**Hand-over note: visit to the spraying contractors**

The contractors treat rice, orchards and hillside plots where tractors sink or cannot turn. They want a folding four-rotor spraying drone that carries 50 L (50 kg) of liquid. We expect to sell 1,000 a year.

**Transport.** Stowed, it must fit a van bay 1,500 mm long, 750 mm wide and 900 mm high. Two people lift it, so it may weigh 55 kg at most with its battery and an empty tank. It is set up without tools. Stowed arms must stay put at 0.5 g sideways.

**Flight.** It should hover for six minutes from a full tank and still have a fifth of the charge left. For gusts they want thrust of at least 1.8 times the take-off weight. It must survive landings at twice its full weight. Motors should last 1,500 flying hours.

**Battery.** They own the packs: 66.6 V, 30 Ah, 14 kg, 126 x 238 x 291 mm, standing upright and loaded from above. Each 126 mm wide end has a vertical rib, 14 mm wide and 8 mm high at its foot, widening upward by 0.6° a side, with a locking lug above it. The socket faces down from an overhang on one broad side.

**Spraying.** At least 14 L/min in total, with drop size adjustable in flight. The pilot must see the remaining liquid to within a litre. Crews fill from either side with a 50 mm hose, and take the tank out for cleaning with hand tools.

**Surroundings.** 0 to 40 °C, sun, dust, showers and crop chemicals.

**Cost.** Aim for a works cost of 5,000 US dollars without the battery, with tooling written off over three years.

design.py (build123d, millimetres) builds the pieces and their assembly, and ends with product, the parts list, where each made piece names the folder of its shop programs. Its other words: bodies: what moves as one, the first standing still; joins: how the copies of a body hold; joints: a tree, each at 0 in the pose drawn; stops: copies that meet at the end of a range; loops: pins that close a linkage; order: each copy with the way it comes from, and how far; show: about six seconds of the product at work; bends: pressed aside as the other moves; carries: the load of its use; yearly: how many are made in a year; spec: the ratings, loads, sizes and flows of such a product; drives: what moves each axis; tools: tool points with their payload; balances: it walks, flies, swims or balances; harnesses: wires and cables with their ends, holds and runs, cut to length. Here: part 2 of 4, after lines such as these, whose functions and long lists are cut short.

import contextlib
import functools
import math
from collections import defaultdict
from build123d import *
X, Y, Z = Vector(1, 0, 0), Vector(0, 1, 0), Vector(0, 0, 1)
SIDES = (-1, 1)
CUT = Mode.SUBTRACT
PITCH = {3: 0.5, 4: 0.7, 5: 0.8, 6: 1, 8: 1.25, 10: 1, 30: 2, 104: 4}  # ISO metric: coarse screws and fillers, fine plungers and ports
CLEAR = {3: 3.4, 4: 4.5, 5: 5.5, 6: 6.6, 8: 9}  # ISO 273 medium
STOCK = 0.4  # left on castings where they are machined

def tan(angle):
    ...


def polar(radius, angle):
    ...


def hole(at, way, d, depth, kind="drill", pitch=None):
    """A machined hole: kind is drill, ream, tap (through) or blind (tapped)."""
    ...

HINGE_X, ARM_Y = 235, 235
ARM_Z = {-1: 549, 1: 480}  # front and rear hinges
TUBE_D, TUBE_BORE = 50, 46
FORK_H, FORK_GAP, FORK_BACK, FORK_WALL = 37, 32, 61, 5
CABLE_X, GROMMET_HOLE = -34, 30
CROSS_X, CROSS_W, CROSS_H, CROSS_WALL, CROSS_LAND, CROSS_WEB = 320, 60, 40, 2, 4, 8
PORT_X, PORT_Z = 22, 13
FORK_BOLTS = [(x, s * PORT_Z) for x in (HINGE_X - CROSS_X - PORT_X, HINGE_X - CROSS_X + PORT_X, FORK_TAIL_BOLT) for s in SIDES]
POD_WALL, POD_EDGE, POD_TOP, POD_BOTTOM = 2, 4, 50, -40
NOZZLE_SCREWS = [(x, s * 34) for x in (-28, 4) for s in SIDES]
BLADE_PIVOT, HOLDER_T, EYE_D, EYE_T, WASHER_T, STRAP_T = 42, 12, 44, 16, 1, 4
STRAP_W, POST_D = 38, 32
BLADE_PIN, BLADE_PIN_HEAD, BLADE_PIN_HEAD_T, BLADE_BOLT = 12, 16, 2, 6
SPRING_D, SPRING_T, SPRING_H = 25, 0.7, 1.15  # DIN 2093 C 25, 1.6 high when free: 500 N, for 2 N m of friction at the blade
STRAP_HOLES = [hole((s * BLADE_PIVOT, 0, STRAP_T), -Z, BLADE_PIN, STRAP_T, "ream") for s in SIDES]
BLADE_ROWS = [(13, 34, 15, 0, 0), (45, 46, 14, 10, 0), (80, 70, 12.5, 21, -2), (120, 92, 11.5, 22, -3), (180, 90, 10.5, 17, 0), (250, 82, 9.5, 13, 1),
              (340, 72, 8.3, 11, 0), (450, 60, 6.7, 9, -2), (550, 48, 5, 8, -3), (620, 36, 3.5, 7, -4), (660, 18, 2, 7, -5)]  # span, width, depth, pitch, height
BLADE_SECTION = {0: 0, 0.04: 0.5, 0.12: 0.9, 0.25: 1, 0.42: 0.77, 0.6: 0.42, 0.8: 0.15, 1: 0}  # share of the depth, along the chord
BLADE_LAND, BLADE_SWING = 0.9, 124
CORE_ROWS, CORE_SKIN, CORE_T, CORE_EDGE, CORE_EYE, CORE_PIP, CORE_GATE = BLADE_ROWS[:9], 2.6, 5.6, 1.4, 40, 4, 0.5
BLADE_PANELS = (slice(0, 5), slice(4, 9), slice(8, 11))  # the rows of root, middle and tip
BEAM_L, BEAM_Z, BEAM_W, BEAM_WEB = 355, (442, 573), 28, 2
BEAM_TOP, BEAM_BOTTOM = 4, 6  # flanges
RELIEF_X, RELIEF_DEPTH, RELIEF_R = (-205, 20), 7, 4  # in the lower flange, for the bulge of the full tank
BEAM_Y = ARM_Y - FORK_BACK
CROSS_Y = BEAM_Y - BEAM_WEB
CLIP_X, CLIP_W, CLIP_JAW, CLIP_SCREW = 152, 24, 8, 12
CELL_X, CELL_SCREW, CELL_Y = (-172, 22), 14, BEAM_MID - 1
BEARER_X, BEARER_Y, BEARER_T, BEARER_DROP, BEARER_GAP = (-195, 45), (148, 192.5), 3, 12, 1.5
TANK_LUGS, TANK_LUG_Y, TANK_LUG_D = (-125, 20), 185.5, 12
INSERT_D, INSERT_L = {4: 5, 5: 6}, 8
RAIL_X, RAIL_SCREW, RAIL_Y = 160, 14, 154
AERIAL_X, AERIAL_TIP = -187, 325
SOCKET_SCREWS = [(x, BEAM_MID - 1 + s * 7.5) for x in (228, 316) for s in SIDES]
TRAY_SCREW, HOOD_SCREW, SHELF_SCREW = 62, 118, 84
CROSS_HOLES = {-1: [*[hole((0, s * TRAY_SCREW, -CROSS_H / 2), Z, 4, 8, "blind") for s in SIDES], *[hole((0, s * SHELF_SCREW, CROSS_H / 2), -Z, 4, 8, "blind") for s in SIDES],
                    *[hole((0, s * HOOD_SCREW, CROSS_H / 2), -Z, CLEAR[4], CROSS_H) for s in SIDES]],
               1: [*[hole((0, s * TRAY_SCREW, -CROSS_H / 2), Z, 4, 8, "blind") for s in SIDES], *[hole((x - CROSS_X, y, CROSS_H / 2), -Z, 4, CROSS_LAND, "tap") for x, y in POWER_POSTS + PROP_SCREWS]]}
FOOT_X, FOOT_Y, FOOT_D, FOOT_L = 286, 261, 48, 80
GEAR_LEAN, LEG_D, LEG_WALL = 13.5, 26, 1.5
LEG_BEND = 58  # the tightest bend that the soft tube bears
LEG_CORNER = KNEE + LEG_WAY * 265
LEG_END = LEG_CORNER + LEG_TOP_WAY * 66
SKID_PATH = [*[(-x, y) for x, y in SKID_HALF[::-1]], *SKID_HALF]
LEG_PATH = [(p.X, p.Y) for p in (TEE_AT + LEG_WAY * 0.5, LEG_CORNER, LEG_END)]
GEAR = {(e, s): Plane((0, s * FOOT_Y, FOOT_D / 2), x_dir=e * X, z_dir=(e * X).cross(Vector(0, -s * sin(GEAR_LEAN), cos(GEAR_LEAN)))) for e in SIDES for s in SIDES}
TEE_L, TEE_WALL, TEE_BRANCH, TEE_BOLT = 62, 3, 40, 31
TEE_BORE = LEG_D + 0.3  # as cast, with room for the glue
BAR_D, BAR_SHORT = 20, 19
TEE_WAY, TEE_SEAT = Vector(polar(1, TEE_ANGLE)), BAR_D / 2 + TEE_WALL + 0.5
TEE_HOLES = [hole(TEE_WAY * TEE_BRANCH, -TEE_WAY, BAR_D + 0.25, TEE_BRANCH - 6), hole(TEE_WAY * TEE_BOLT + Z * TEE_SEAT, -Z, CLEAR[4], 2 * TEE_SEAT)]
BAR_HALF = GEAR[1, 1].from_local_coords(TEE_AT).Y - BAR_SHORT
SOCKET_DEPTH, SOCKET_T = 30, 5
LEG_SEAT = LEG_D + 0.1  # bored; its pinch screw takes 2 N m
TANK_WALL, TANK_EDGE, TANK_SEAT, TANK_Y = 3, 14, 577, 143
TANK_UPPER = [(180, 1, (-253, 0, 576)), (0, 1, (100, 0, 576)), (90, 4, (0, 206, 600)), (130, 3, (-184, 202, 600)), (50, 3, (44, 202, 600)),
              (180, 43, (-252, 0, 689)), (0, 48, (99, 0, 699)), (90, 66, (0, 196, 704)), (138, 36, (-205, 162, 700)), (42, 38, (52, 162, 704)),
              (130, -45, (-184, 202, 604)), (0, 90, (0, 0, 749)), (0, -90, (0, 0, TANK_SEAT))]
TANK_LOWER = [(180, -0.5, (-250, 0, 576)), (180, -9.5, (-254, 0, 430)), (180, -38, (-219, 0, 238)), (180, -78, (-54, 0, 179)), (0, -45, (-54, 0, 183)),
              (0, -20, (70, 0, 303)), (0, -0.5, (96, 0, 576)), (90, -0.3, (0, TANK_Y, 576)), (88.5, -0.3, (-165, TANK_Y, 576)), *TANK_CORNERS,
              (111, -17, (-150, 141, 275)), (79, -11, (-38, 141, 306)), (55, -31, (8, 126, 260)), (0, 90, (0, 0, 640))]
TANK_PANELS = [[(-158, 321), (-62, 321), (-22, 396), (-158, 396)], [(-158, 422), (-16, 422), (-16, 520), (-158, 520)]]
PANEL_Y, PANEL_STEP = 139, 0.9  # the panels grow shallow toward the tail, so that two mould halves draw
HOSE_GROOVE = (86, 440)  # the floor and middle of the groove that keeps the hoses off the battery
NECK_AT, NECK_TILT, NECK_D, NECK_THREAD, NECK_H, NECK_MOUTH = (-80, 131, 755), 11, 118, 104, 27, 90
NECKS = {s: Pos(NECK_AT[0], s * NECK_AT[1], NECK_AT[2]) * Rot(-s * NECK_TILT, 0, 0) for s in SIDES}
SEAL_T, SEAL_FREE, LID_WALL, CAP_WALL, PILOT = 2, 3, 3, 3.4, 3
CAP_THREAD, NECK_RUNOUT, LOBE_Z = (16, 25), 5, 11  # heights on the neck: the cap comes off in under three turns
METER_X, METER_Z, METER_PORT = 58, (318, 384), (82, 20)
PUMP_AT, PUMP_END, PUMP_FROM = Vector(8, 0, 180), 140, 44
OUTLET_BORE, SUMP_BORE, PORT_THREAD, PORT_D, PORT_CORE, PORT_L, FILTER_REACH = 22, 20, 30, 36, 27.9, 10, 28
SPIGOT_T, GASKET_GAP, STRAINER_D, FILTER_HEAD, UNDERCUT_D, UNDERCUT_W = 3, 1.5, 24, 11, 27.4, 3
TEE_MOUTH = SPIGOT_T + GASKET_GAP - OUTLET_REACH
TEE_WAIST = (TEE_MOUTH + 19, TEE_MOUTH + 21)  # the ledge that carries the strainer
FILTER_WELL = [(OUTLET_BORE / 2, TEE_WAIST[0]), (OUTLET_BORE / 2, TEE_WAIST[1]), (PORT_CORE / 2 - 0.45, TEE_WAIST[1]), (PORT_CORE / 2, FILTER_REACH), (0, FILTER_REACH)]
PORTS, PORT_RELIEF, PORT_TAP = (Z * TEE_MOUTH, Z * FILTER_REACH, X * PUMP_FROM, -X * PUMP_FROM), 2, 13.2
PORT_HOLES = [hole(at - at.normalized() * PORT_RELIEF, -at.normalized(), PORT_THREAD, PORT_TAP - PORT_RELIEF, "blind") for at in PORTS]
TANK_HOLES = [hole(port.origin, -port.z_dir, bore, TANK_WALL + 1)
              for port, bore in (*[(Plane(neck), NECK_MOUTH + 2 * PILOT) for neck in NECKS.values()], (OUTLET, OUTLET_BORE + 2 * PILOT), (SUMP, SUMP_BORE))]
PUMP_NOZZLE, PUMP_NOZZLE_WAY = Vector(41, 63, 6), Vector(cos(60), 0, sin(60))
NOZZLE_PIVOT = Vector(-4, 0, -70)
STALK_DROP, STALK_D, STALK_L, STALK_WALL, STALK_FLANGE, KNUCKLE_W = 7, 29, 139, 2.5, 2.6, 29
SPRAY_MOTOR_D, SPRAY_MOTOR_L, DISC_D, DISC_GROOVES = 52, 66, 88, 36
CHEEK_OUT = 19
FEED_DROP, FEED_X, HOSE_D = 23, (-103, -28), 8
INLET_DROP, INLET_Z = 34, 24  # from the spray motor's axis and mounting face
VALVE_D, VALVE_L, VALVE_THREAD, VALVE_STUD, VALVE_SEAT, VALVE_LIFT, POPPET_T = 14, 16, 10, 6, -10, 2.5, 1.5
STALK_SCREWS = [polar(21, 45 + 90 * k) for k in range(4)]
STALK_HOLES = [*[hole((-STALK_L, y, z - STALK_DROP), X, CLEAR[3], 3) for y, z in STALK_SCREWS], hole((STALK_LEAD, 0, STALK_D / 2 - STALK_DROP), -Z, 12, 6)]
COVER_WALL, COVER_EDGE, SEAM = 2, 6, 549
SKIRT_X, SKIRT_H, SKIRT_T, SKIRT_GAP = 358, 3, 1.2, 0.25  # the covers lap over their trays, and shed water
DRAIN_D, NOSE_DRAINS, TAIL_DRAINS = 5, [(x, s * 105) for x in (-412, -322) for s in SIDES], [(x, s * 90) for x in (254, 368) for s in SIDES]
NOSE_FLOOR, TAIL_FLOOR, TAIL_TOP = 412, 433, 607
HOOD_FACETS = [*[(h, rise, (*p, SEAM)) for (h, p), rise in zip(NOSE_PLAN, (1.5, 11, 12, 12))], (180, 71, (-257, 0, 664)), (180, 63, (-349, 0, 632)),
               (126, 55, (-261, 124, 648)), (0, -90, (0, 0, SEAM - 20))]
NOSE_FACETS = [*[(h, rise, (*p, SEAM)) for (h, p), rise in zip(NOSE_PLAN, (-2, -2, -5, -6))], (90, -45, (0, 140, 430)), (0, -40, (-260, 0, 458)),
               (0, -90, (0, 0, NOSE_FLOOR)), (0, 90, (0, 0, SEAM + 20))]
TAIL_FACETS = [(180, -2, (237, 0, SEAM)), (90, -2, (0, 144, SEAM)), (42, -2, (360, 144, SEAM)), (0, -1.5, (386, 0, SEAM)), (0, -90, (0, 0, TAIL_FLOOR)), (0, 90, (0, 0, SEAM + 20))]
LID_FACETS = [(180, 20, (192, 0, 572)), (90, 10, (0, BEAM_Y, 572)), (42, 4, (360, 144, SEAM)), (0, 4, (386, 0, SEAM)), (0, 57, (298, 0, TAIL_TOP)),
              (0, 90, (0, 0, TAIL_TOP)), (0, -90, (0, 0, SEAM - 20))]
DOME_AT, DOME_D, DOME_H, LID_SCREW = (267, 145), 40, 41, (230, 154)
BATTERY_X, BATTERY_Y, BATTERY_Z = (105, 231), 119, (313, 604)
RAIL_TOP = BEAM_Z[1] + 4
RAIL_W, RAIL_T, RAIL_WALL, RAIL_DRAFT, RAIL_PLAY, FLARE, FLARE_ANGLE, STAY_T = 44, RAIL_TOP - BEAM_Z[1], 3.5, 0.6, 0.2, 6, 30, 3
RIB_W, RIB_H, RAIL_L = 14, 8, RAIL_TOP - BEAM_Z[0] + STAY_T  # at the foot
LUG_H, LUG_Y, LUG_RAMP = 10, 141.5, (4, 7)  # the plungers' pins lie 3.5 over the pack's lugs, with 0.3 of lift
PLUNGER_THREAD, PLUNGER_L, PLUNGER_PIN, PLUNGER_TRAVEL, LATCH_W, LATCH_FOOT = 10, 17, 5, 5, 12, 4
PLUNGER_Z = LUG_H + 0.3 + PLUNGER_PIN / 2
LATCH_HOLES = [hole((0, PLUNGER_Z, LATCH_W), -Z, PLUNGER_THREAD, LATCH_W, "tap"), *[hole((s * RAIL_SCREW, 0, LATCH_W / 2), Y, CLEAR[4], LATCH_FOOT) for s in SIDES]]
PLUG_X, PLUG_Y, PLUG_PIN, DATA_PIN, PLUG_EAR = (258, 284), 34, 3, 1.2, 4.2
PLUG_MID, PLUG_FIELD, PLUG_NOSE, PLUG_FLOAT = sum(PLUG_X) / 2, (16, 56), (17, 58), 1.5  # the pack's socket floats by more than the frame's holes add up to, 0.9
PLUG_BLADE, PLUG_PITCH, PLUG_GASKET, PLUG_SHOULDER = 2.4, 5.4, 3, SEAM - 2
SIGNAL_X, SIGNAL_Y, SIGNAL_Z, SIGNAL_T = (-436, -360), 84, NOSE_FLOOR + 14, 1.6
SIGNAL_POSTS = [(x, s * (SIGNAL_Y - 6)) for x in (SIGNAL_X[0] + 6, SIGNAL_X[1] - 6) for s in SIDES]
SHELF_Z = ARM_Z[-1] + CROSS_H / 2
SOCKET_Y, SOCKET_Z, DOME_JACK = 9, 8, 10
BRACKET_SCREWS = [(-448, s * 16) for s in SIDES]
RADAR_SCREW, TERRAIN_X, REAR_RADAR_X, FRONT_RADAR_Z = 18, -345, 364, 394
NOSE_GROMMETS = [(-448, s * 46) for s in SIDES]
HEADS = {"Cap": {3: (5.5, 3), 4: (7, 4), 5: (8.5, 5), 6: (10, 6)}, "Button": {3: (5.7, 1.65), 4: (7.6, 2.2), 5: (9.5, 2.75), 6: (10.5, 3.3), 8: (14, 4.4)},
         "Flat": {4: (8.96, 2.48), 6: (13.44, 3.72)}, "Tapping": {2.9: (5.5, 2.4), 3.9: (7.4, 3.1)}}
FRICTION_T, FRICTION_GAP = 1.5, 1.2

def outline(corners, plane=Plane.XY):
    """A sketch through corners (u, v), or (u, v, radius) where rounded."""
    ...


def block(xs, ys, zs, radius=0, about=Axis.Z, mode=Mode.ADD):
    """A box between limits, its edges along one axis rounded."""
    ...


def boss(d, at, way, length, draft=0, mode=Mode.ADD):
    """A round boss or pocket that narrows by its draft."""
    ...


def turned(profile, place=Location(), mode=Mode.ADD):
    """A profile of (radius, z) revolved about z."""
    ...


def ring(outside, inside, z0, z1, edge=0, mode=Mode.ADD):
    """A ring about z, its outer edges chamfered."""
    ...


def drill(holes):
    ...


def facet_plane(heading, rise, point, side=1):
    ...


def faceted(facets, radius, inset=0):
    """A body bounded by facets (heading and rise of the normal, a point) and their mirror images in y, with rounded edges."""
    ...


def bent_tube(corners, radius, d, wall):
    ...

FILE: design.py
def make_disc_spring():
    inner, outer = BLADE_PIN / 2 + 0.1, SPRING_D / 2
    with BuildPart() as spring:
        turned([(outer, 0), (outer, SPRING_T), (inner, SPRING_H), (inner, SPRING_H - SPRING_T)])
    return spring.part


def make_blade_strap(blank=False):
    with BuildPart() as strap:
        with BuildSketch():
            SlotCenterToCenter(2 * BLADE_PIVOT, STRAP_W)
            with GridLocations(0, 2 * 74.5, 1, 2):
                Circle(60, mode=CUT)
            Circle(7, mode=CUT)
        extrude(amount=STRAP_T)
        if not blank:
            drill(STRAP_HOLES)
    return strap.part


def blade_point(row, across, side):
    """A point of a section: across runs from 0 at the leading edge to 1, side is 1 above, -1 below and 0 on the camber line."""
    span, width, depth, pitch, height = row
    y, camber = width * (0.5 - across), 0.12 * width * across * (1 - across) * min(pitch / 8, 1)
    land = max(BLADE_LAND, 6 - span / 15)  # blunt at the root
    half = side and side * (land + (depth - land) * BLADE_SECTION[across]) / 2
    return Vector(span, y, height + y * tan(pitch) + camber + half)


@functools.cache
def blade_body():
    stations = list(BLADE_SECTION)
    with BuildPart() as blade:
        sections = []
        for row in BLADE_ROWS:
            upper, lower = ([blade_point(row, t, side) for t in stations] for side in (1, -1))
            with BuildLine(mode=Mode.PRIVATE) as aerofoil:
                add(Edge.make_spline(upper, parameters=stations))
                Line(upper[-1], lower[-1])
                add(Edge.make_spline(lower[::-1], parameters=[1 - t for t in stations[::-1]]))
                Line(lower[0], upper[0])
            sections.append(Face(aerofoil.wire()))
        for rows in BLADE_PANELS:
            loft(sections[rows])
        for s in SIDES:
            boss(EYE_D, (0, 0, 0), s * Z, EYE_T / 2, 1)
            boss(BLADE_PIN + 0.15, (0, 0, 0), s * Z, EYE_T / 2, -0.6, CUT)
    return blade.part


def core_line(row, side):
    """The corners of the core's section, above, below or on the camber line; it is wider in the blunt root."""
    corners = []
    for across in (0.04, 0.12, 0.25, 0.42, 0.8 if row[0] < 60 else 0.6):
        depth = (blade_point(row, across, 1) - blade_point(row, across, -1)).Z - 2 * CORE_SKIN
        corners.append(blade_point(row, across, 0) + Z * side * max(CORE_EDGE, min(CORE_T, depth)) / 2)
    return corners


@functools.cache
def blade_core():
    """It lies on the eye's pin, and pips hold it midway between the mould's halves."""
    with BuildPart() as core:
        loft([Face(Wire.make_polygon(core_line(row, 1) + core_line(row, -1)[::-1])) for row in CORE_ROWS], ruled=True)
        for s in SIDES:
            boss(CORE_EYE, (0, 0, 0), s * Z, CORE_T / 2, 2)
            for row in CORE_ROWS[3::2]:
                with BuildSketch(Plane(blade_point(row, 0.25, 0), X, s * Z)):
                    Rectangle(CORE_PIP, CORE_PIP)
                extrude(amount=row[2], taper=3)
        split(bisect_by=Plane.YZ.offset(CORE_GATE - CORE_EYE / 2))  # a flat for the gate
    return core.part


@functools.cache
def make_blade_core_ccw():
    with BuildPart() as core:
        add(blade_core())
        add(blade_body(), mode=Mode.INTERSECT)
    return core.part


def make_blade_core_cw():
    with BuildPart() as core:
        mirror(make_blade_core_ccw(), Plane.XZ)
    return core.part


@functools.cache
def make_blade_ccw():
    with BuildPart() as blade:
        add(blade_body())
        add(blade_core(), mode=CUT)
    return blade.part


def make_blade_cw():
    with BuildPart() as blade:
        mirror(make_blade_ccw(), Plane.XZ)
    return blade.part


def beam_holes(side):
    """In the web: forks and arm clips. Above: load cells, battery rail and tail cover. Below: legs, rail stay and aerial."""
    web = [(e * (HINGE_X - x), ARM_Z[e] + z, CLEAR[6]) for e in SIDES for x, z in FORK_BOLTS]
    web += [(-e * CLIP_X, ARM_Z[e] + s * CLIP_SCREW, CLEAR[4]) for e in SIDES for s in SIDES]
    rail = [(RAIL_X + s * RAIL_SCREW, RAIL_Y, 4, "tap") for s in SIDES]
    top = [(x + k * CELL_SCREW, CELL_Y, CLEAR[3] if k else 12, "drill") for x in CELL_X for k in (-1, 0, 1)] + rail + [(*LID_SCREW, 4, "tap")]
    bottom = [(e * x, y, 4, "tap") for e in SIDES for x, y in SOCKET_SCREWS] + rail + [(AERIAL_X, CELL_Y, 6, "tap")]
    return [*[hole((x, side * BEAM_Y, z), -side * Y, d, BEAM_WEB) for x, z, d in web],
            *[hole((x, side * y, BEAM_Z[1]), -Z, d, BEAM_TOP, kind) for x, y, d, kind in top],
            *[hole((x, side * y, BEAM_Z[0]), Z, d, BEAM_BOTTOM, kind) for x, y, d, kind in bottom]]


def beam_section(side):
    (low, high), toe = BEAM_Z, BEAM_Y - BEAM_W
    corners = [(toe, low), (BEAM_Y, low, 1), (BEAM_Y, high, 1), (toe, high), (toe, high - BEAM_TOP), (CROSS_Y, high - BEAM_TOP), (CROSS_Y, low + BEAM_BOTTOM, 1), (toe, low + BEAM_BOTTOM)]
    return outline([(side * c[0], *c[1:]) for c in corners], Plane.YZ)


def side_beam(side):
    with BuildPart() as beam:
        extrude(beam_section(side), BEAM_L, both=True)
        toe = BEAM_Y - BEAM_W
        block(RELIEF_X, [side * (toe + s * RELIEF_DEPTH) for s in SIDES], (BEAM_Z[0], BEAM_Z[0] + BEAM_BOTTOM), RELIEF_R, mode=CUT)
        drill(beam_holes(side))
        for e in SIDES:
            boss(GROMMET_HOLE, (e * (HINGE_X - CABLE_X), side * BEAM_Y, ARM_Z[e]), -side * Y, BEAM_WEB, mode=CUT)
    return beam.part


def make_side_beam_left():
    return side_beam(-1)


def make_side_beam_right():
    return side_beam(1)


def cross_section():
    """A box with four screw ports, and a middle web for the tapped holes and the hood's screws."""
    with BuildSketch(Plane.XZ, mode=Mode.PRIVATE) as section:
        RectangleRounded(CROSS_W, CROSS_H, 2)
        Rectangle(CROSS_W - 2 * CROSS_WALL, 2 * PORT_Z - 10, mode=CUT)
        Rectangle(2 * PORT_X - 10, CROSS_H - 2 * CROSS_LAND, mode=CUT)
        Rectangle(CROSS_WEB, CROSS_H)
        fillet(section.vertices().filter_by(lambda v: abs(v.X) < CROSS_W / 2 - 1 and abs(v.Y) < CROSS_H / 2 - 2.5), 2)
        with GridLocations(2 * PORT_X, 2 * PORT_Z, 2, 2):
            Circle(2.5, mode=CUT)
    return section.sketch.face()


def cross_ports():
    return [hole((a * PORT_X, s * CROSS_Y, b * PORT_Z), -s * Y, 6, 21, "tap") for s in SIDES for a in SIDES for b in SIDES]


def crossbeam(end):
    with BuildPart() as beam:
        extrude(cross_section(), CROSS_Y, both=True)
        drill(cross_ports() + CROSS_HOLES[end])
    return beam.part


def make_front_crossbeam():
    return crossbeam(-1)


def make_rear_crossbeam():
    return crossbeam(1)


def clip_section(draft):
    """About the tube's axis, its foot toward +y."""
    jaw, half = 21 + draft, 21 - draft  # each jaw gives 4 mm: 50 N or more to pull the arm out, where 0.5 g sideways asks 40
    with BuildSketch(mode=Mode.PRIVATE) as section:
        Circle(TUBE_D / 2 + CLIP_JAW - draft)
        Polygon((-half, 15), (half, 15), (half, FORK_BACK - draft), (-half, FORK_BACK - draft), align=None)
        Circle(TUBE_D / 2 + draft, mode=CUT)
        Polygon((-jaw, 0), (-jaw, -13), (-jaw - 12, -35), (jaw + 12, -35), (jaw, -13), (jaw, 0), align=None, mode=CUT)
    return section.sketch.face()


def clip_holes():
    return [hole((s * CLIP_SCREW, y, 0), Y, d, depth) for s in SIDES for y, d, depth in ((17, 8, 18), (FORK_BACK - 4, CLEAR[4], 4))]


def make_arm_clip(blank=False):
    with BuildPart() as clip:
        for s in SIDES:
            loft([clip_section(0), Pos(0, 0, s * CLIP_W / 2) * clip_section(0.15)])
        for s in SIDES:
            window = outline([(-17, 27.5, 2), (-8, 32.5), (8, 32.5), (17, 27.5, 2), (17, FORK_BACK - 4, 1), (-17, FORK_BACK - 4, 1)])
            extrude(window if s > 0 else -window, CLIP_W / 2, taper=-0.7, mode=CUT)
        if not blank:
            drill(clip_holes())
    return clip.part


def make_skid():
    return bent_tube(SKID_PATH, LEG_BEND, LEG_D, LEG_WALL)


def make_leg():
    return bent_tube(LEG_PATH, LEG_BEND, LEG_D, LEG_WALL)


def make_crossbar():
    with BuildPart() as bar:
        ring(BAR_D, BAR_D - 3, -BAR_HALF, BAR_HALF)
        for s in SIDES:
            boss(CLEAR[4], (-BAR_D / 2, 0, s * (BAR_HALF + BAR_SHORT - TEE_BOLT)), X, BAR_D, mode=CUT)
    return bar.part


def make_foot():
    r, half, groove = FOOT_D / 2, FOOT_L / 2, FOOT_L / 6
    with BuildPart() as foot:
        side = [(LEG_D / 2 + 0.1, half), (r, half, 3), (r, groove + 1.5), (r - 3, groove + 0.7), (r - 3, groove - 0.7), (r, groove - 1.5)]
        turned([*side, *[(p[0], -p[1], *p[2:]) for p in side[::-1]]])
    return foot.part


def make_leg_tee(blank=False):
    """The leg runs along x, the crossbar leaves toward +y."""
    with BuildPart() as tee:
        boss(LEG_D + 2 * TEE_WALL, (-TEE_L / 2, 0, 0), X, TEE_L)
        chamfer(tee.edges().filter_by(GeomType.CIRCLE), 1)
        boss(BAR_D + 2 * TEE_WALL, (0, 0, 0), TEE_WAY, TEE_BRANCH)
        extrude(outline([(-24, 14), (28, 14), tuple(TEE_WAY * 34 + X * 11)[:2], tuple(TEE_WAY * 34 - X * 11)[:2]]), 1.25, both=True)
        for s in SIDES:
            boss(10, TEE_WAY * TEE_BOLT, s * Z, TEE_SEAT, 2)
            boss(LEG_D + 1.4, (s * TEE_L / 2, 0, 0), -s * X, 1, 45, CUT)
        boss(TEE_BORE, (-TEE_L / 2, 0, 0), X, TEE_L, mode=CUT)
        boss(BAR_D - 6, (TEE_WAY.X * (BAR_SHORT + TEE_BRANCH) / 2, BAR_SHORT + 1, 0), Y, TEE_BRANCH, mode=CUT)
        if not blank:
            drill(TEE_HOLES)
    return tee.part


def socket_plane():
    """At the top of the rear right leg: z down the leg, x toward the tail."""
    gear = GEAR[1, 1]
    down = gear.from_local_coords(LEG_CORNER) - gear.from_local_coords(LEG_END)
    return Plane(gear.from_local_coords(LEG_END), x_dir=gear.z_dir.cross(down), z_dir=down)


def socket_holes(hand):
    leg = socket_plane()
    local = lambda p: leg.to_local_coords(Vector(p))
    flip = lambda v: Vector(v.X, hand * v.Y, v.Z)
    return [*[hole(flip(local((x, y, BEAM_Z[0]))), flip(local(leg.origin - Z)), CLEAR[4], SOCKET_T) for x, y in SOCKET_SCREWS], hole((20.5, -7 * hand, SOCKET_DEPTH - 7), hand * Y, CLEAR[4], 14)]


def socket_face():
    """The beam's underside, in the socket's frame."""
    return Plane(socket_plane().location.inverse() * Pos(0, 0, BEAM_Z[0]))


def make_leg_socket_a(blank=False):
    face, (x0, y0), (x1, y1) = socket_face(), SOCKET_SCREWS[0], SOCKET_SCREWS[-1]
    with BuildPart() as socket:
        boss(LEG_D + 8, (0, 0, -30), Z, SOCKET_DEPTH + 30)
        extrude(outline([(10, -30), (25.5, -30), (25.5, SOCKET_DEPTH, 5), (10, SOCKET_DEPTH)], Plane.XZ), 7, both=True)
        extrude(outline([(-10, -30), (-10, SOCKET_DEPTH - 2), (-16, SOCKET_DEPTH - 2), (-31, 4), (-31, -30)], Plane.XZ), 2, both=True)
        split(bisect_by=face.offset(-1), keep=Keep.BOTTOM)
        flange = outline([(x0 - 8, y0 - 8, 7), (x1 + 8, y0 - 8, 7), (x1 + 8, y1 + 7, 6), (280, y1 + 16, 20), (250, y1 + 16, 20), (x0 - 8, y1 + 7, 6)], face)
        extrude(flange, SOCKET_T / -face.z_dir.Z, dir=Z)
        boss(LEG_SEAT - 2 * STOCK * blank, (0, 0, 0), Z, SOCKET_DEPTH, mode=CUT)
        boss(LEG_D + 2, (0, 0, SOCKET_DEPTH), -Z, 2, 45, CUT)
        boss(LEG_D - 3, (0, 0, 0), -Z, 30, mode=CUT)
        block((10, 30), (-1.5, 1.5), (3, SOCKET_DEPTH), mode=CUT)
        if not blank:
            drill(socket_holes(1))
    return socket.part


def make_leg_socket_b(blank=False):
    with BuildPart() as socket:
        mirror(make_leg_socket_a(blank), Plane.XZ)
    return socket.part


def creases(body):
    """The edges at which two faces meet at an angle."""
    normals = defaultdict(list)
    for face in body.faces():
        for edge in face.edges():
            normals[edge].append(face.normal_at(edge @ 0.5))
    return [edge for edge, pair in normals.items() if pair[0].get_angle(pair[-1]) > 10]


@functools.cache
def tank_body(inset=0):
    with BuildPart() as body:
        add(faceted(TANK_UPPER, TANK_EDGE, inset))
        add(faceted(TANK_LOWER, TANK_EDGE, inset))
        for neck in NECKS.values():
            turned([(0, -62), (NECK_D / 2 - inset, -62), (NECK_D / 2 - inset, -inset, 6 - inset), (0, -inset)], neck)
        fillet(creases(body.part), 4 + inset)
        # the recess in the front slope, ahead of the fillers, and the flow meter's niche
        add(faceted([(0, -43, (-243, 0, 680)), (0, -90, (0, 0, 672)), (50, -36, (-243, 36, 680)), (0, 0, (-140, 0, 0)), (180, 0, (-300, 0, 0)), (0, 90, (0, 0, 800)), (90, 0, (0, 70, 0))], 8, -inset), mode=CUT)
        add(faceted([(180, 0, (METER_X, 0, 0)), (120, 0, (METER_X, 48, 0)), (180, 55, (METER_X, 0, 430)), (0, -90, (0, 0, 250)), (0, 0, (130, 0, 0))], 8, -inset), mode=CUT)
        fillet(creases(body.part), 6 - inset)
        (floor, z), grow = HOSE_GROOVE, inset * tan(22.5)
        groove = [(floor - inset, 8 + grow, 3 + inset), (floor - inset + 30, 38 + grow)]
        extrude(outline([(x, z + s * half, *radius) for s in SIDES for x, half, *radius in groove[::s]], Plane.XZ), TANK_Y, both=True, mode=CUT)
        for s in SIDES:
            for plane in (facet_plane(90, 0, (0, PANEL_Y, 0), s), facet_plane(*TANK_LOWER[8], s).offset(-PANEL_STEP)):
                seat = Plane(plane.origin, s * plane.z_dir.cross(Z), plane.z_dir).offset(-inset)
                for panel in TANK_PANELS:
                    floor = outline([(x - plane.origin.X, s * (plane.origin.Z - z), 10) for x, z in panel], seat).outer_wire()
                    loft([Face(floor.offset_2d(grow - 3)), Pos(seat.z_dir * 12) * Face(floor.offset_2d(grow + 9))], mode=CUT)
    return body.part


def make_tank():
    with BuildPart() as tank:
        add(tank_body())
        add(tank_body(TANK_WALL), mode=CUT)
        drill(TANK_HOLES)
    return tank.part


def bearer_section(side):
    (inner, outer), web, t, low = BEARER_Y, BEAM_Y + BEARER_GAP, BEARER_T, -BEARER_DROP
    corners = [(inner, -t, 0.5), (web, -t, 0.5), (web, low - t, 2), (outer, low - t, 0.5), (outer, low, 0.5), (web + t, low, 0.5), (web + t, 0, 2), (inner, 0, 2)]
    return outline([(side * y, *rest) for y, *rest in corners], Plane.YZ)


def bearer_holes(side):
    """For the screws in the cells' buttons; then over the cells' own screws, and for the tank's."""
    return ([hole((x, side * CELL_Y, 0), -Z, CLEAR[4], BEARER_T) for x in CELL_X],
            [*[hole((x + s * CELL_SCREW, side * CELL_Y, 0), -Z, 8, BEARER_T) for x in CELL_X for s in SIDES],
             *[hole((x, side * TANK_LUG_Y, -BEARER_DROP), -Z, CLEAR[5], BEARER_T) for x in TANK_LUGS]])


def tank_bearer(side):
    sunk, plain = bearer_holes(side)
    with BuildPart() as bearer:
        extrude(Pos(BEARER_X[0], 0) * bearer_section(side), BEARER_X[1] - BEARER_X[0], dir=X)
        drill(sunk + plain)
        for h in sunk:
            boss(HEADS["Flat"][4][0], h["at"], -Z, HEADS["Flat"][4][1], 45, CUT)
    return bearer.part


def make_tank_bearer_left():
    return tank_bearer(-1)


def make_tank_bearer_right():
    return tank_bearer(1)


def make_tank_lug():
    """Hot-plate welded under the tank's shoulder; it takes a threaded insert."""
    with BuildPart() as lug:
        with BuildSketch():
            RectangleRounded(28, TANK_LUG_D + 1, 4)
        extrude(amount=2.5, taper=1)
        boss(TANK_LUG_D, (0, 0, 0), Z, BEARER_DROP, 1)
        loft([outline([(-x, -y), (x, -y), (x, y), (-x, y)], Plane.XY.offset(z)) for x, y, z in ((13, 1.2, 2), (5, 1, BEARER_DROP - 1))])
        boss(INSERT_D[5] + 0.06, Z * BEARER_DROP, -Z, INSERT_L + 1, 0.52, CUT)
    return lug.part


def make_filler_neck():
    """Spin welded to the tank, in whose opening a pilot centres it."""
    r = NECK_THREAD / 2
    with BuildPart() as neck:
        turned([(NECK_MOUTH / 2, -PILOT), (NECK_MOUTH / 2 + PILOT - 0.2, -PILOT), (NECK_MOUTH / 2 + PILOT - 0.2, 0), (r, 0),
                (r, NECK_H - 1.5), (r - 1.5, NECK_H), (NECK_MOUTH / 2, NECK_H)])
    return neck.part


def make_filler_cap(blank=False):
    r, out, top = NECK_THREAD / 2, NECK_THREAD / 2 + CAP_WALL, NECK_H + SEAL_T + LID_WALL
    with BuildPart() as cap:
        bore = r - 0.54 * PITCH[NECK_THREAD] * blank
        band = [(out - 0.9, 1), (out - 0.8, 6), (out + 0.1, 6.5), (out + 0.2, LOBE_Z)]
        turned([(bore + 0.17 * blank, CAP_THREAD[0]), (r + 0.5, CAP_THREAD[0]), (r + 0.7, 1), *band, (out, top - 1), (out - 1, top), (6, top), (6, top - LID_WALL), (bore, top - LID_WALL)])
        with BuildSketch(Plane.XY.offset(LOBE_Z)):
            with PolarLocations(out + 2.2, 6):
                RectangleRounded(9, 20, 2)
        extrude(amount=top + 4 - LOBE_Z, taper=1)
        with BuildSketch(Plane.XY.offset(top + 4).rotated((180, 0, 0))):
            with PolarLocations(out + 2.2, 6):
                RectangleRounded(4.4, 16, 1)
        extrude(amount=top + 2 - LOBE_Z, taper=0.6, mode=CUT)
        with BuildSketch(Plane.XY.offset(top - 0.5)):
            with PolarLocations(35, 6):
                Rectangle(38, 2.4)
        extrude(amount=3, taper=2)
        turned([(14.5, top - 1), (17.5, top - 1), (17, top + 3), (15, top + 3)])
    return cap.part


def make_cap_seal():
    with BuildPart() as seal:
        ring(NECK_THREAD + 0.6, NECK_MOUTH, 0, SEAL_FREE)
    return seal.part


def make_vent_valve():
    with BuildPart() as vent:
        turned([(0, -7), (5.5, -7), (6.8, -LID_WALL - 0.6), (6.8, -LID_WALL), (6.3, -LID_WALL), (6.3, 0), (11, 0), (11, 4), (9, 5.5), (0, 6)])
    return vent.part


def make_outlet_spigot():
    r, top = PORT_THREAD / 2, SPIGOT_T + GASKET_GAP + PORT_L
    with BuildPart() as spigot:
        turned([(OUTLET_BORE / 2, -PILOT), (OUTLET_BORE / 2 + PILOT - 0.2, -PILOT), (OUTLET_BORE / 2 + PILOT - 0.2, 0), (22.5, 0),
                (22.5, SPIGOT_T), (UNDERCUT_D / 2, SPIGOT_T), (UNDERCUT_D / 2, SPIGOT_T + UNDERCUT_W), (r, SPIGOT_T + UNDERCUT_W),
                (r, top - 1), (r - 1, top), (OUTLET_BORE / 2, top)])
    return spigot.part

def make_outlet_tee(blank=False):
    """The pumps lie along x, the tank toward -z and the filter cap toward +z."""
    r = PORT_D / 2
    with BuildPart() as tee:
        boss(PORT_D - 0.6, (-PUMP_FROM, 0, 0), X, 2 * PUMP_FROM)
        turned([(0, TEE_MOUTH), (r + 5, TEE_MOUTH), (r + 5, TEE_MOUTH + 1.6), (r - 0.1, TEE_MOUTH + 2.2), (r - 0.1, FILTER_REACH), (0, FILTER_REACH)])
        turned([(0, TEE_MOUTH), (PORT_CORE / 2, TEE_MOUTH), (PORT_CORE / 2 - 0.18, TEE_WAIST[0]), *FILTER_WELL], mode=CUT)
        for s in SIDES:
            boss(PORT_CORE - 0.1, (s * PUMP_FROM, 0, 0), -s * X, PUMP_FROM, 0.55, CUT)
        for at in PORTS:
            boss(PORT_THREAD + 0.4, at, -at, PORT_RELIEF, 1, CUT)
        if not blank:
            drill(PORT_HOLES)
    return tee.part


def make_filter_cap(blank=False):
    """A plug, hollow for the strainer's end; z = 0 is the face of the port."""
    r, bore, roof = PORT_THREAD / 2, STRAINER_D / 2, FILTER_HEAD - 2.5
    nose = [(r + 0.2, -PORT_L), (r + 0.35, GASKET_GAP)] if blank else [(r - 1, -PORT_L), (r, 1 - PORT_L), (r, GASKET_GAP)]
    with BuildPart() as cap:
        turned([(bore + 0.3, -PORT_L), *nose, (21, GASKET_GAP), (21, 4), (r, 4), (r - 0.2, FILTER_HEAD, 1.5), (0, FILTER_HEAD), (0, roof), (bore + 0.1, roof)])
        with BuildSketch(Plane.XY.offset(3.5)):
            with PolarLocations(r + 2.3, 12):
                Rectangle(7, 2.4)
        extrude(amount=FILTER_HEAD - 5, taper=1)
    return cap.part


def make_strainer():
    with BuildPart() as strainer:
        ring(STRAINER_D, 22.6, TEE_WAIST[1], FILTER_REACH + FILTER_HEAD - 2.5)
        ring(PORT_CORE - 1.1, 20, TEE_WAIST[1], TEE_WAIST[1] + 4)
        with GridLocations(0, 4, 1, 5):
            Box(30, 2.4, 30, mode=CUT)  # the mesh
    return strainer.part


def pump(side):
    """Along y from the middle of the tee: swivel union, volute with its outlet, finned motor and end cover."""
    along, shroud, seat = Rot(-side * 90, 0, 0), PORT_D / 2 + 0.3, PUMP_FROM + GASKET_GAP
    with BuildPart() as unit:
        fins = [p for y in range(84, 120, 6) for p in ((22, y), (22, y + 3), (24.5, y + 3), (24.5, y + 6))]
        turned([(shroud, 32), (24, 32), (24, 48), (21, 48), (21, 51), (24.5, 51), (26, 52.5), (26, 78), (24.5, 84), *fins, (26, 120), (26, 132), (21, 133), (21, PUMP_END - 2), (19, PUMP_END),
                (0, PUMP_END), (0, 74), (21, 74), (21, 54), (12, 54), (12, PUMP_FROM - PORT_L + 1), (PORT_THREAD / 2, PUMP_FROM - PORT_L + 1), (PORT_THREAD / 2, seat), (shroud, seat)], along)
        for k in range(12):
            boss(4, (polar(24, 30 * k)[0], side * 33, polar(24, 30 * k)[1]), side * Y, 14)
        for k in range(4):
            boss(8, (polar(27, 20 + 90 * k)[0], side * 116, polar(27, 20 + 90 * k)[1]), side * Y, 15)
        mouth = Vector(PUMP_NOZZLE.X, side * PUMP_NOZZLE.Y, PUMP_NOZZLE.Z)
        boss(18, mouth, -PUMP_NOZZLE_WAY, 44)
        boss(16, mouth - PUMP_NOZZLE_WAY * 33, PUMP_NOZZLE_WAY.rotate(Axis.Y, -90), 11)
        boss(7, mouth, -PUMP_NOZZLE_WAY, 38, mode=CUT)
        boss(6.5, mouth - PUMP_NOZZLE_WAY * 33, PUMP_NOZZLE_WAY.rotate(Axis.Y, -90), 18, mode=CUT)
        boss(5, (0, side * 74, 0), -side * Y, 16)
    return unit.part


def make_pump_left():
    return pump(-1)


def make_pump_right():
    return pump(1)


def make_impeller():
    with BuildPart() as impeller:
        ring(39, 5.1, 71, 73.9)
        ring(10, 5.1, 58, 72)
        with BuildSketch(Plane.XY.offset(57)):
            with PolarLocations(12.5, 6):
                Rectangle(13, 1.6, rotation=30)
        extrude(amount=14)
    return impeller.part


def make_meter_pad():
    """Welded into the tank's niche; the flow meter is screwed to it."""
    with BuildPart() as pad:
        with BuildSketch():
            RectangleRounded(84, 22, 5)
        extrude(amount=2.5, taper=1)
        for s in SIDES:
            boss(9, (s * 35, 0, 2), Z, 9, 1.5)
            boss(3.2, (s * 35, 0, 11), -Z, 11, 0.6, CUT)
    return pad.part


def make_flow_meter():
    middle = sum(METER_Z) / 2
    with BuildPart() as meter:
        block((METER_X + 11, METER_X + 14), (-42, 42), (middle + 12, middle + 30), 4, Axis.X)
        block((METER_X + 11, METER_X + 32), (-12, 12), (METER_Z[0], METER_Z[1] - 2), 2)
        for s in SIDES:
            boss(37, (METER_X + 12, s * METER_PORT[1], middle - 6), X, 26)
            boss(15, (METER_PORT[0], s * METER_PORT[1], METER_Z[0] - 22), Z, METER_Z[1] - METER_Z[0] + 30)
            boss(19, (METER_PORT[0], s * METER_PORT[1], METER_Z[0] - 20), Z, 14)
            boss(7, (METER_PORT[0], s * METER_PORT[1], METER_Z[0] - 22), Z, 100, mode=CUT)
            boss(4.2, (METER_X + 11, s * 35, middle + 22), X, 3, mode=CUT)
        jack((METER_PORT[0] - 2, 0, METER_Z[0]), Z, 12, 10)  # for a sealed push-pull plug, 250 V
    return meter.part


def make_level_sensor():
    r = SUMP_BORE / 2 + 0.6
    with BuildPart() as sensor:
        turned([(0, -70), (4, -70), (4, -40), (9, -38), (9, -22), (4, -20), (4, -8), (r - 1, -8), (r + 0.6, -4), (r + 0.6, -3.3), (r, -3.3), (r, 0), (36, 0), (36, 6), (22, 9), (20, 16), (0, 16)])
        with BuildSketch():
            with PolarLocations(32, 6):
                RectangleRounded(14, 9, 2)
        extrude(amount=11)
    return sensor.part


def nozzle_bracket_gap():
    """The room between the cheeks, which widens downward."""
    with BuildPart() as gap:
        extrude(outline([(s * (KNUCKLE_W / 2 + FRICTION_GAP + k * 30 * tan(0.5)), NOZZLE_PIVOT.Z - k * 30) for s, k in ((-1, -1), (1, -1), (1, 1), (-1, 1))], Plane.YZ), 70, both=True)
    return gap.part


def make_nozzle_bracket(blank=False):
    top = POD_BOTTOM
    with BuildPart() as bracket:
        extrude(outline([(-27, top), (-18, -84, 10), (12, -84, 12), (28, -60), (51, -60), (60, top)], Plane.XZ), 25, both=True)
        extrude(outline([(s * (CHEEK_OUT - 0.03 - k * 30 * tan(0.5)), NOZZLE_PIVOT.Z - k * 30) for s, k in ((-1, -1), (1, -1), (1, 1), (-1, 1))], Plane.YZ), 70, both=True, mode=Mode.INTERSECT)
        add(nozzle_bracket_gap(), mode=CUT)
        x, z = NOZZLE_PIVOT.X + 8.5, NOZZLE_PIVOT.Z + 12.05  # the rib that stops the lowered stalk
        extrude(outline([(x - 1.2, z), (x + 1.2, z), (x + 1.5, top), (x - 1.5, top)], Plane.XZ), CHEEK_OUT - 2, both=True)
        extrude(outline([(48, -60), (51, -60), (60, top), (57, top)], Plane.XZ), CHEEK_OUT - 2, both=True)
        extrude(-outline([(-34, -39, 5), (10, -39, 5), (24, -21), (24, 21), (10, 39, 5), (-34, 39, 5)], Plane.XY.offset(top)), 3, taper=1)
        for x, y in NOZZLE_SCREWS:
            boss(CLEAR[3], (x, y, top), -Z, 3, mode=CUT)
        if not blank:
            boss(5.2, NOZZLE_PIVOT - Y * 30, Y, 60, mode=CUT)
    return bracket.part


def make_nozzle_stalk(blank=False):
    """About its pivot, lying toward -x."""
    axis, r = Pos(0, 0, -STALK_DROP) * Rot(0, -90, 0), STALK_D / 2
    with BuildPart() as stalk:
        turned([(0, 16), (r, 16), (r, STALK_L - STALK_FLANGE), (SPRAY_MOTOR_D / 2, STALK_L - STALK_FLANGE + 0.4), (SPRAY_MOTOR_D / 2, STALK_L), (0, STALK_L)], axis)
        for k in range(4):
            extrude(outline([(r - 1, STALK_L - 24), (SPRAY_MOTOR_D / 2 - 1, STALK_L - 6), (SPRAY_MOTOR_D / 2 - 1, STALK_L - 1), (r - 1, STALK_L - 1)], Plane(axis * Rot(0, 0, 90 * k) * Plane.XZ.location)), 1.2, both=True)
        knuckle = [(-18, -STALK_DROP - r + 1), (12, -STALK_DROP - r + 1, 11), (12, 11, 10), (-18, 6.5)]
        pocket = [(-15.5, -STALK_DROP - r + 3.8, 1), (5, -STALK_DROP - r + 3.8, 6), (9.8, -6, 1), (3, -10.4), (-4, -10.4), (-10.4, -4), (-10.4, 4.8, 1), (-15.5, 4, 1)]
        for s in SIDES:
            face, mouth = outline(knuckle, Plane.XZ), outline(pocket, Plane.XZ.offset(s * KNUCKLE_W / 2))
            extrude(face if s > 0 else -face, KNUCKLE_W / 2, taper=1)
            extrude(-mouth if s > 0 else mouth, KNUCKLE_W / 2 - 1.5, taper=1, mode=CUT)
            turned([(5.2, 1.5), (7.4, 1.5), (7.6, KNUCKLE_W / 2), (5, KNUCKLE_W / 2)], Rot(90 * s, 0, 0), CUT)
        feed = Vector(FEED_X[0], 0, -STALK_DROP - FEED_DROP)
        boss(HOSE_D + 6, feed, X, FEED_X[1] - FEED_X[0])
        for x, way in zip(FEED_X, (X, -X)):
            boss(HOSE_D + 7.5, (x, 0, feed.Z), way, 12)
        block(FEED_X, (-1.2, 1.2), (feed.Z, -STALK_DROP))
        boss(HOSE_D + 0.6, feed, X, FEED_X[1] - FEED_X[0], -0.5, CUT)
        boss(HOSE_D + 4.5, (FEED_X[1], 0, feed.Z), -X, 10, 9, CUT)  # a bell mouth for the hose
        boss(STALK_D - 2 * STALK_WALL + 1, (-STALK_L, 0, -STALK_DROP), X, STALK_L - 19, 0.5, CUT)
        for s in SIDES:
            boss(5.2, (0, 0, 0), s * Y, KNUCKLE_W / 2, -0.6, CUT)
        if not blank:
            drill(STALK_HOLES)
    return stalk.part


def make_spray_motor():
    """Along z from its mounting face, with the liquid's inlet toward -x."""
    r = SPRAY_MOTOR_D / 2
    with BuildPart() as motor:
        seams = [p for z in (9, 18, 27) for p in ((r, z), (r - 0.6, z + 0.5), (r, z + 1))]
        turned([(0, 0), (r, 0), *seams, (r, 36), (r - 1.5, 37), (r - 1.5, 52), (r - 5, 58), (r - 5, SPRAY_MOTOR_L), (3.05, SPRAY_MOTOR_L), (3.05, 40), (0, 40)])
        block((-INLET_DROP - 8, -20), (-8, 8), (INLET_Z, INLET_Z + 22), 3)
        boss(VALVE_THREAD, (-INLET_DROP, 0, INLET_Z), Z, VALVE_STUD + 2, mode=CUT)
        boss(6, (-INLET_DROP, 0, INLET_Z), Z, 18, mode=CUT)
        boss(5.6, (-INLET_DROP, 0, INLET_Z + 14), X, INLET_DROP - 13, mode=CUT)
        boss(6, (-14, 0, INLET_Z + 10), Z, 40, mode=CUT)
        for x, y in STALK_SCREWS:
            boss(3, (x, y, 0), Z, 8, mode=CUT)
    return motor.part


def make_drip_valve():
    """The hose is pushed in from -z; the stud is screwed into the spray motor's inlet."""
    r, stud = VALVE_D / 2, VALVE_THREAD / 2
    with BuildPart() as valve:
        turned([(2.75, -VALVE_L), (r - 1, -VALVE_L), (r - 1, 2 - VALVE_L), (r, 3 - VALVE_L), (r, 0), (stud, 0), (stud, VALVE_STUD),
                (3, VALVE_STUD), (3, -1.5), (r - 1.5, -1.5), (r - 1.5, VALVE_SEAT), (2.75, VALVE_SEAT)])
        for s in SIDES:
            block((-r, r), (s * (r - 0.5), s * r), (-7, 0), mode=CUT)
            block((s * 2.5, s * (r - 1)), (-0.5, 0.5), (VALVE_SEAT + POPPET_T + VALVE_LIFT, -1.5))  # ribs stop the open poppet
    return valve.part


def make_valve_poppet():
    with BuildPart() as poppet:
        ring(6.8, 0, VALVE_SEAT, VALVE_SEAT + POPPET_T)
    return poppet.part


def make_spray_shaft():
    with BuildPart() as shaft:
        ring(6, 0, 40.1, SPRAY_MOTOR_L + 0.5)
        ring(10, 0, SPRAY_MOTOR_L + 0.5, SPRAY_MOTOR_L + 8)
        ring(7, 0, SPRAY_MOTOR_L + 8, SPRAY_MOTOR_L + 15.8)
        block((2.8, 5), (-4, 4), (SPRAY_MOTOR_L + 8, SPRAY_MOTOR_L + 16), mode=CUT)
        boss(3, (0, 0, SPRAY_MOTOR_L + 16), -Z, 10, mode=CUT)
    return shaft.part


def make_spray_disc():
    """A dish with radial vanes that end at its plain rim; a flat in its bore drives it."""
    r = DISC_D / 2
    with BuildPart() as disc:
        turned([(0, 8), (6, 8), (6.3, 14), (r - 14, 14), (r - 2, 6), (r - 1.8, 3), (r, 3), (r - 0.1, 7.2), (r - 13.4, 16), (0, 16)])
        vane = Solid.extrude(outline([(18, 14.5), (18, 12.5), (r - 14.5, 12), (r - 3.5, 4.5), (r - 1, 4.5), (r - 1, 6.5), (r - 13.5, 14.5)], Plane.XZ.offset(-0.5)), -Y)
        with PolarLocations(0, DISC_GROOVES):
            add(vane)
        with BuildSketch():
            Circle(3.55)
            with Locations((4.85, 0)):
                Rectangle(4, 8, mode=CUT)
        extrude(amount=16, mode=CUT)
    return disc.part


def well(x, y, seat, way, inset, d=10):
    """A screw's well in a cover, open toward way, whose floor bears on the frame at seat."""
    boss(d + 2 * inset, Vector(x, y, seat) + way * (COVER_WALL - inset), way, 150, -1.5, CUT)


def notch(x0, x1, z, way, y=(131, 200)):
    """A drafted notch in both side walls of a cover, from z to its rim."""
    with BuildPart() as notches:
        for s in SIDES:
            extrude(outline([(x0, z), (x1, z), (x1 + 4, z + way * 110), (x0 - 4, z + way * 110)], Plane.XZ.offset(-s * sum(y) / 2)), (y[1] - y[0]) / 2, both=True)
    return notches.part


def tray_rim(facets, grow, z):
    """The plan of a tray at the seam, grown all round, at the height z."""
    walls = [facet_plane(heading, 0, point).offset(grow) for heading, _, point in facets if point[2] == SEAM]
    half = [a.intersect(b).position for a, b in zip(walls, walls[1:])]
    return outline([(p.X, s * p.Y, COVER_EDGE + grow) for s in SIDES for p in half[::s]], Plane.XY.offset(z))


def skirt(facets, end):
    """The lap round a tray's end, where its board lies."""
    with BuildPart() as lap:
        outer = SKIRT_GAP + SKIRT_T
        loft([tray_rim(facets, grow, z) for grow, z in ((outer + 0.1, SEAM - SKIRT_H), (outer, SEAM + 0.5), (-0.8, SEAM + 2.5))], ruled=True)
        extrude(tray_rim(facets, SKIRT_GAP, SEAM), SKIRT_H, dir=-Z, mode=CUT)
        extrude(tray_rim(facets, -1.2, SEAM), SKIRT_H, dir=Z, mode=CUT)
        block((0, end * SKIRT_X), (-200, 200), (0, TAIL_TOP), mode=CUT)
    return lap.part


def hood_body(inset=0):
    with BuildPart() as body:
        add(faceted(HOOD_FACETS, COVER_EDGE, inset))
        # the raised spine
        add(faceted([(0, 1.5, (-257, 0, SEAM)), (180, 71, (-257, 0, 668)), (180, 62, (-349, 0, 636)), (97, 40, (-257, 62, 668)), (180, 20, (-455, 0, 580)), (90, 0, (0, 85, 0)), (0, -90, (0, 0, SEAM - 10))], COVER_EDGE, inset))
    return body.part


def hood_notches():
    return notch(-CROSS_X - CROSS_W / 2 - 1, -264, SHELF_Z + 1, -1)


def make_hood():
    with BuildPart() as hood:
        add(hood_body())
        with BuildPart(mode=CUT):
            add(hood_body(COVER_WALL))
            for s in SIDES:
                boss(9.5, (-CROSS_X, s * HOOD_SCREW, SHELF_Z), Z, 90, -0.5, CUT)
        split(bisect_by=Plane.XY.offset(SEAM))
        add(skirt(NOSE_FACETS, -1))
        add(hood_notches(), mode=CUT)
        for s in SIDES:
            boss(INSERT_D[4], (-CROSS_X, s * HOOD_SCREW, SHELF_Z), Z, INSERT_L, mode=CUT)
            boss(5, (-CROSS_X, s * HOOD_SCREW, SHELF_Z + 8), Z, 46, 0.5, CUT)
    return hood.part


def nose_body(inset=0):
    with BuildPart() as body:
        add(faceted(NOSE_FACETS, COVER_EDGE, inset))
        for y in (-HOOD_SCREW, -TRAY_SCREW, TRAY_SCREW, HOOD_SCREW):
            well(-CROSS_X, y, ARM_Z[-1] - CROSS_H / 2, -Z, inset)
    return body.part


def nose_notches():
    return notch(-CROSS_X - CROSS_W / 2 - 1, -265, 496, 1)


def make_nose_tray():
    with BuildPart() as tray:
        add(nose_body())
        add(nose_body(COVER_WALL), mode=CUT)
        split(bisect_by=Plane.XY.offset(SEAM), keep=Keep.BOTTOM)
        add(nose_notches(), mode=CUT)
        for x, y in SIGNAL_POSTS:
            boss(6.5, (x, y, NOSE_FLOOR + 1), Z, SIGNAL_Z - NOSE_FLOOR - 1, 1)
            boss(2.3, (x, y, SIGNAL_Z), -Z, 11, mode=CUT)
        for y in (-HOOD_SCREW, -TRAY_SCREW, TRAY_SCREW, HOOD_SCREW):
            boss(CLEAR[4], (-CROSS_X, y, SEAM), -Z, 30, mode=CUT)
        for places, d in ((BRACKET_SCREWS, CLEAR[4]), ([(TERRAIN_X, s * RADAR_SCREW) for s in SIDES], CLEAR[3]), ([*NOSE_GROMMETS, (TERRAIN_X, 0)], 12), (NOSE_DRAINS, DRAIN_D)):
            for x, y in places:
                boss(d, (x, y, NOSE_FLOOR), Z, COVER_WALL, mode=CUT)
    return tray.part


def tail_body(inset=0):
    with BuildPart() as body:
        add(faceted(TAIL_FACETS, COVER_EDGE, inset))
        for s in SIDES:
            well(CROSS_X, s * TRAY_SCREW, ARM_Z[1] - CROSS_H / 2, -Z, inset)
    return body.part


def tail_notches():
    return notch(225, CROSS_X + CROSS_W / 2 + 1, ARM_Z[1] - CROSS_H / 2 - 1, 1, (104, 200))


def make_tail_tray():
    with BuildPart() as tray:
        add(tail_body())
        add(tail_body(COVER_WALL), mode=CUT)
        split(bisect_by=Plane.XY.offset(SEAM), keep=Keep.BOTTOM)
        add(tail_notches(), mode=CUT)
        for s in SIDES:
            boss(CLEAR[4], (CROSS_X, s * TRAY_SCREW, TAIL_FLOOR), Z, 40, mode=CUT)
            boss(CLEAR[3], (REAR_RADAR_X, s * RADAR_SCREW, TAIL_FLOOR), Z, COVER_WALL, mode=CUT)
        boss(12, (REAR_RADAR_X, 0, TAIL_FLOOR), Z, COVER_WALL, mode=CUT)
        for x, y in TAIL_DRAINS:
            boss(DRAIN_D, (x, y, TAIL_FLOOR), Z, COVER_WALL, mode=CUT)
    return tray.part


def battery_bay(inset):
    with BuildPart() as room:
        bay = [(150, BATTERY_Y + 3 + inset), (BATTERY_X[1] + 6 + inset, BATTERY_Y + 3 + inset, 4 + inset), (BATTERY_X[1] + 6 + inset, PLUG_Y + 9 + inset, 7 - inset), (PLUG_X[1] + 7 + inset, PLUG_Y + 9 + inset, 4 + inset)]
        extrude(outline([*bay, *[(p[0], -p[1], *p[2:]) for p in bay[::-1]]], Plane.XY.offset(SEAM - 25)), 100, taper=-1)
    return room.part


def lid_body(inset=0):
    with BuildPart() as body:
        add(faceted(LID_FACETS, COVER_EDGE, inset))
        add(battery_bay(inset), mode=CUT)
        for s in SIDES:
            well(LID_SCREW[0], s * LID_SCREW[1], BEAM_Z[1], Z, inset, 9)
    return body.part


def lid_notches():
    return notch(150, BEAM_L + 1, BEAM_Z[1], -1, (BEAM_Y - BEAM_W - 1, 200))


def make_tail_cover():
    with BuildPart() as cover:
        add(lid_body())
        add(lid_body(COVER_WALL), mode=CUT)
        split(bisect_by=Plane.XY.offset(SEAM))
        add(skirt(TAIL_FACETS, 1))
        with BuildPart():  # the floor of the plug's bay, which the gasket closes; it drains toward the battery
            block((BATTERY_X[1] + 6.5, CROSS_X), (-PLUG_Y - 18, PLUG_Y + 18), (SEAM, SEAM + COVER_WALL))
            add(battery_bay(COVER_WALL / 2), mode=Mode.INTERSECT)
            extrude(plug_nose(SEAM, 1), COVER_WALL, mode=CUT)
        add(lid_notches(), mode=CUT)
        for s in SIDES:
            boss(CLEAR[4], (LID_SCREW[0], s * LID_SCREW[1], BEAM_Z[1]), Z, 5, mode=CUT)
            boss(11, (DOME_AT[0], s * (DOME_AT[1] - DOME_JACK), TAIL_TOP), -Z, COVER_WALL, mode=CUT)
    return cover.part


def rail_place(side):
    return Pos(RAIL_X, side * BATTERY_Y, RAIL_TOP) * Rot(0, 0, 90 - 90 * side)


def slot_section(z, grow=0, front=-5):
    """The slot of a battery rail at the height z, grown on its three sides."""
    grow += RAIL_PLAY + (z + RAIL_L) * tan(RAIL_DRAFT)
    half, floor = RIB_W / 2 + grow, RIB_H + grow
    return outline([(-half, front), (half, front), (half, floor), (-half, floor)], Plane.XY.offset(z))


def make_battery():
    (x0, x1), (z0, z1) = BATTERY_X, BATTERY_Z
    with BuildPart() as pack:
        block(BATTERY_X, (-BATTERY_Y, BATTERY_Y), BATTERY_Z)
        chamfer(pack.edges().filter_by(Axis.Z).group_by(Axis.X)[0], 12)
        fillet(pack.edges().filter_by(Axis.Z), 4)
        for rim in (0, -1):
            chamfer(pack.edges().group_by(Axis.Z)[rim], 3)
        for s in SIDES:
            for x in (x0 + 36, x1 - 30):
                block((x, x + 3), (s * (BATTERY_Y - 1), s * BATTERY_Y), (z0 + 9, RAIL_TOP - 10), mode=CUT)
            for z in (z0 + 8, RAIL_TOP - 10):
                block(BATTERY_X, (s * (BATTERY_Y - 1), s * BATTERY_Y), (z, z + 1), mode=CUT)
            for x in (x0 + 14, x1 - 30):
                block((x, x + 20), (s * 92, s * 114), (z0 - 3, z0), 4)
            rail = rail_place(s)
            loft([rail * slot_section(z, grow - RAIL_PLAY) for z, grow in ((5 - RAIL_L, -3), (10 - RAIL_L, 0), (0, 0))], ruled=True)
            out, (ramp_y, ramp_z) = LUG_Y - BATTERY_Y, LUG_RAMP
            extrude(rail * outline([(-9, 0), (out - ramp_y, 0), (out, ramp_z), (out, LUG_H), (-9, LUG_H)], Plane.YZ), RAIL_W / 2, both=True)
        block((x1 - 10, PLUG_X[1] + 5), (-PLUG_Y - 6, PLUG_Y + 6), (SEAM + 3, z1 - 4), 4)
        for z, grow, depth, taper in ((SEAM, PLUG_FLOAT, 24, 0), (SEAM + 3, PLUG_FLOAT + 2, 3, 35)):
            with BuildSketch(Plane((PLUG_MID, 0, z))):
                Rectangle(*[size + 2 * grow for size in PLUG_FIELD])
            extrude(amount=depth, taper=taper, mode=CUT)
        extrude(contact_rows(SEAM + 8, 4, PLUG_PITCH - PLUG_BLADE), 17)  # the socket's sprung contacts, which float between the plug's blades
        handle = [(-84, z1), (-66, z1 + 26, 8), (66, z1 + 26, 8), (84, z1), (66, z1), (58, z1 + 15, 4), (-58, z1 + 15, 4), (-66, z1)]
        extrude(outline(handle, Plane.YZ.offset((x0 + x1) / 2)), 14, both=True)
        block((x0 + 28, x1 - 28), (-56, 56), (z1 - 12, z1), 8, mode=CUT)
        boss(14, (x1 - 16, -70, z1), Z, 2)  # the power button
    return pack.part


def make_battery_rail():
    """Hangs on the beam's top flange; +y is outboard, z = 0 the face that carries the battery."""
    reach, half, throat = RAIL_Y - BATTERY_Y, RAIL_W / 2, -FLARE / tan(FLARE_ANGLE)
    levels = ((-RAIL_L, 0), (throat, 0), (0, FLARE))
    with BuildPart() as rail:
        extrude(-outline([(-half, 3), (half, 3), (half, reach + 9, 4), (-half, reach + 9, 4)]), RAIL_T, taper=1)
        loft([slot_section(z, grow + RAIL_WALL, 1 - z * tan(RAIL_DRAFT)) for z, grow in levels], ruled=True)
        loft([slot_section(z, grow) for z, grow in levels], ruled=True, mode=CUT)
        extrude(outline([(0, throat), (FLARE, 0), (0, 0)], Plane.YZ), half, both=True, mode=CUT)
        for s in SIDES:
            boss(CLEAR[4], (s * RAIL_SCREW, reach, 0), -Z, RAIL_T, mode=CUT)
    return rail.part


def make_rail_stay():
    """Under the beam's bottom flange; its notch holds the rail's foot."""
    reach, half, foot = RAIL_Y - BATTERY_Y, RAIL_W / 2, RAIL_WALL + RAIL_PLAY + 0.1
    with BuildPart() as stay:
        block((-half, half), (4, reach + 9), (0, STAY_T), 4)
        block((-RIB_W / 2 - foot, RIB_W / 2 + foot), (0, RIB_H + foot), (0, STAY_T), mode=CUT)
        for s in SIDES:
            boss(CLEAR[4], (s * RAIL_SCREW, reach, 0), Z, STAY_T, mode=CUT)
    return stay.part


def make_latch_block():
    half = [(RAIL_SCREW + 6, 0), (RAIL_SCREW + 6, LATCH_FOOT, 1), (8.5, LATCH_FOOT, 1.5), (8.5, PLUNGER_Z + 9, 6)]
    with BuildPart() as holder:
        extrude(outline([*half, *[(-p[0], *p[1:]) for p in half[::-1]]]), LATCH_W)
        drill(LATCH_HOLES)
    return holder.part


def make_plunger_body():
    with BuildPart() as body:
        with BuildSketch():
            RegularPolygon(6, 6, major_radius=False)
        extrude(amount=5)
        ring(PLUNGER_THREAD, 0, -PLUNGER_L, 0)
        boss(PLUNGER_PIN + 0.06, -Z * PLUNGER_L, Z, PLUNGER_L + 5, mode=CUT)
    return body.part


def make_plunger_pin():
    r, tip = PLUNGER_PIN / 2, -PLUNGER_L - PLUNGER_TRAVEL
    with BuildPart() as pin:
        turned([(0, tip), (r - 0.5, tip), (r, tip + 0.5), (r, 5), (6.5, 5), (6.5, 13), (10.5, 17, 1), (10.5, 22, 3), (0, 22)])
    return pin.part


def plug_nose(z, grow=0):
    with BuildSketch(Plane((PLUG_MID, 0, z)), mode=Mode.PRIVATE) as nose:
        RectangleRounded(*[size + 2 * grow for size in PLUG_NOSE], 1 + grow)
    return nose.sketch


def contact_rows(z, count, thick):
    """A row of flat contacts for each pole."""
    with BuildSketch(Plane((PLUG_MID, 0, z)), mode=Mode.PRIVATE) as rows:
        with GridLocations(0, PLUG_FIELD[1] - 24, 1, 2), GridLocations(0, PLUG_PITCH, 1, count):
            Rectangle(PLUG_FIELD[0], thick)
    return rows.sketch
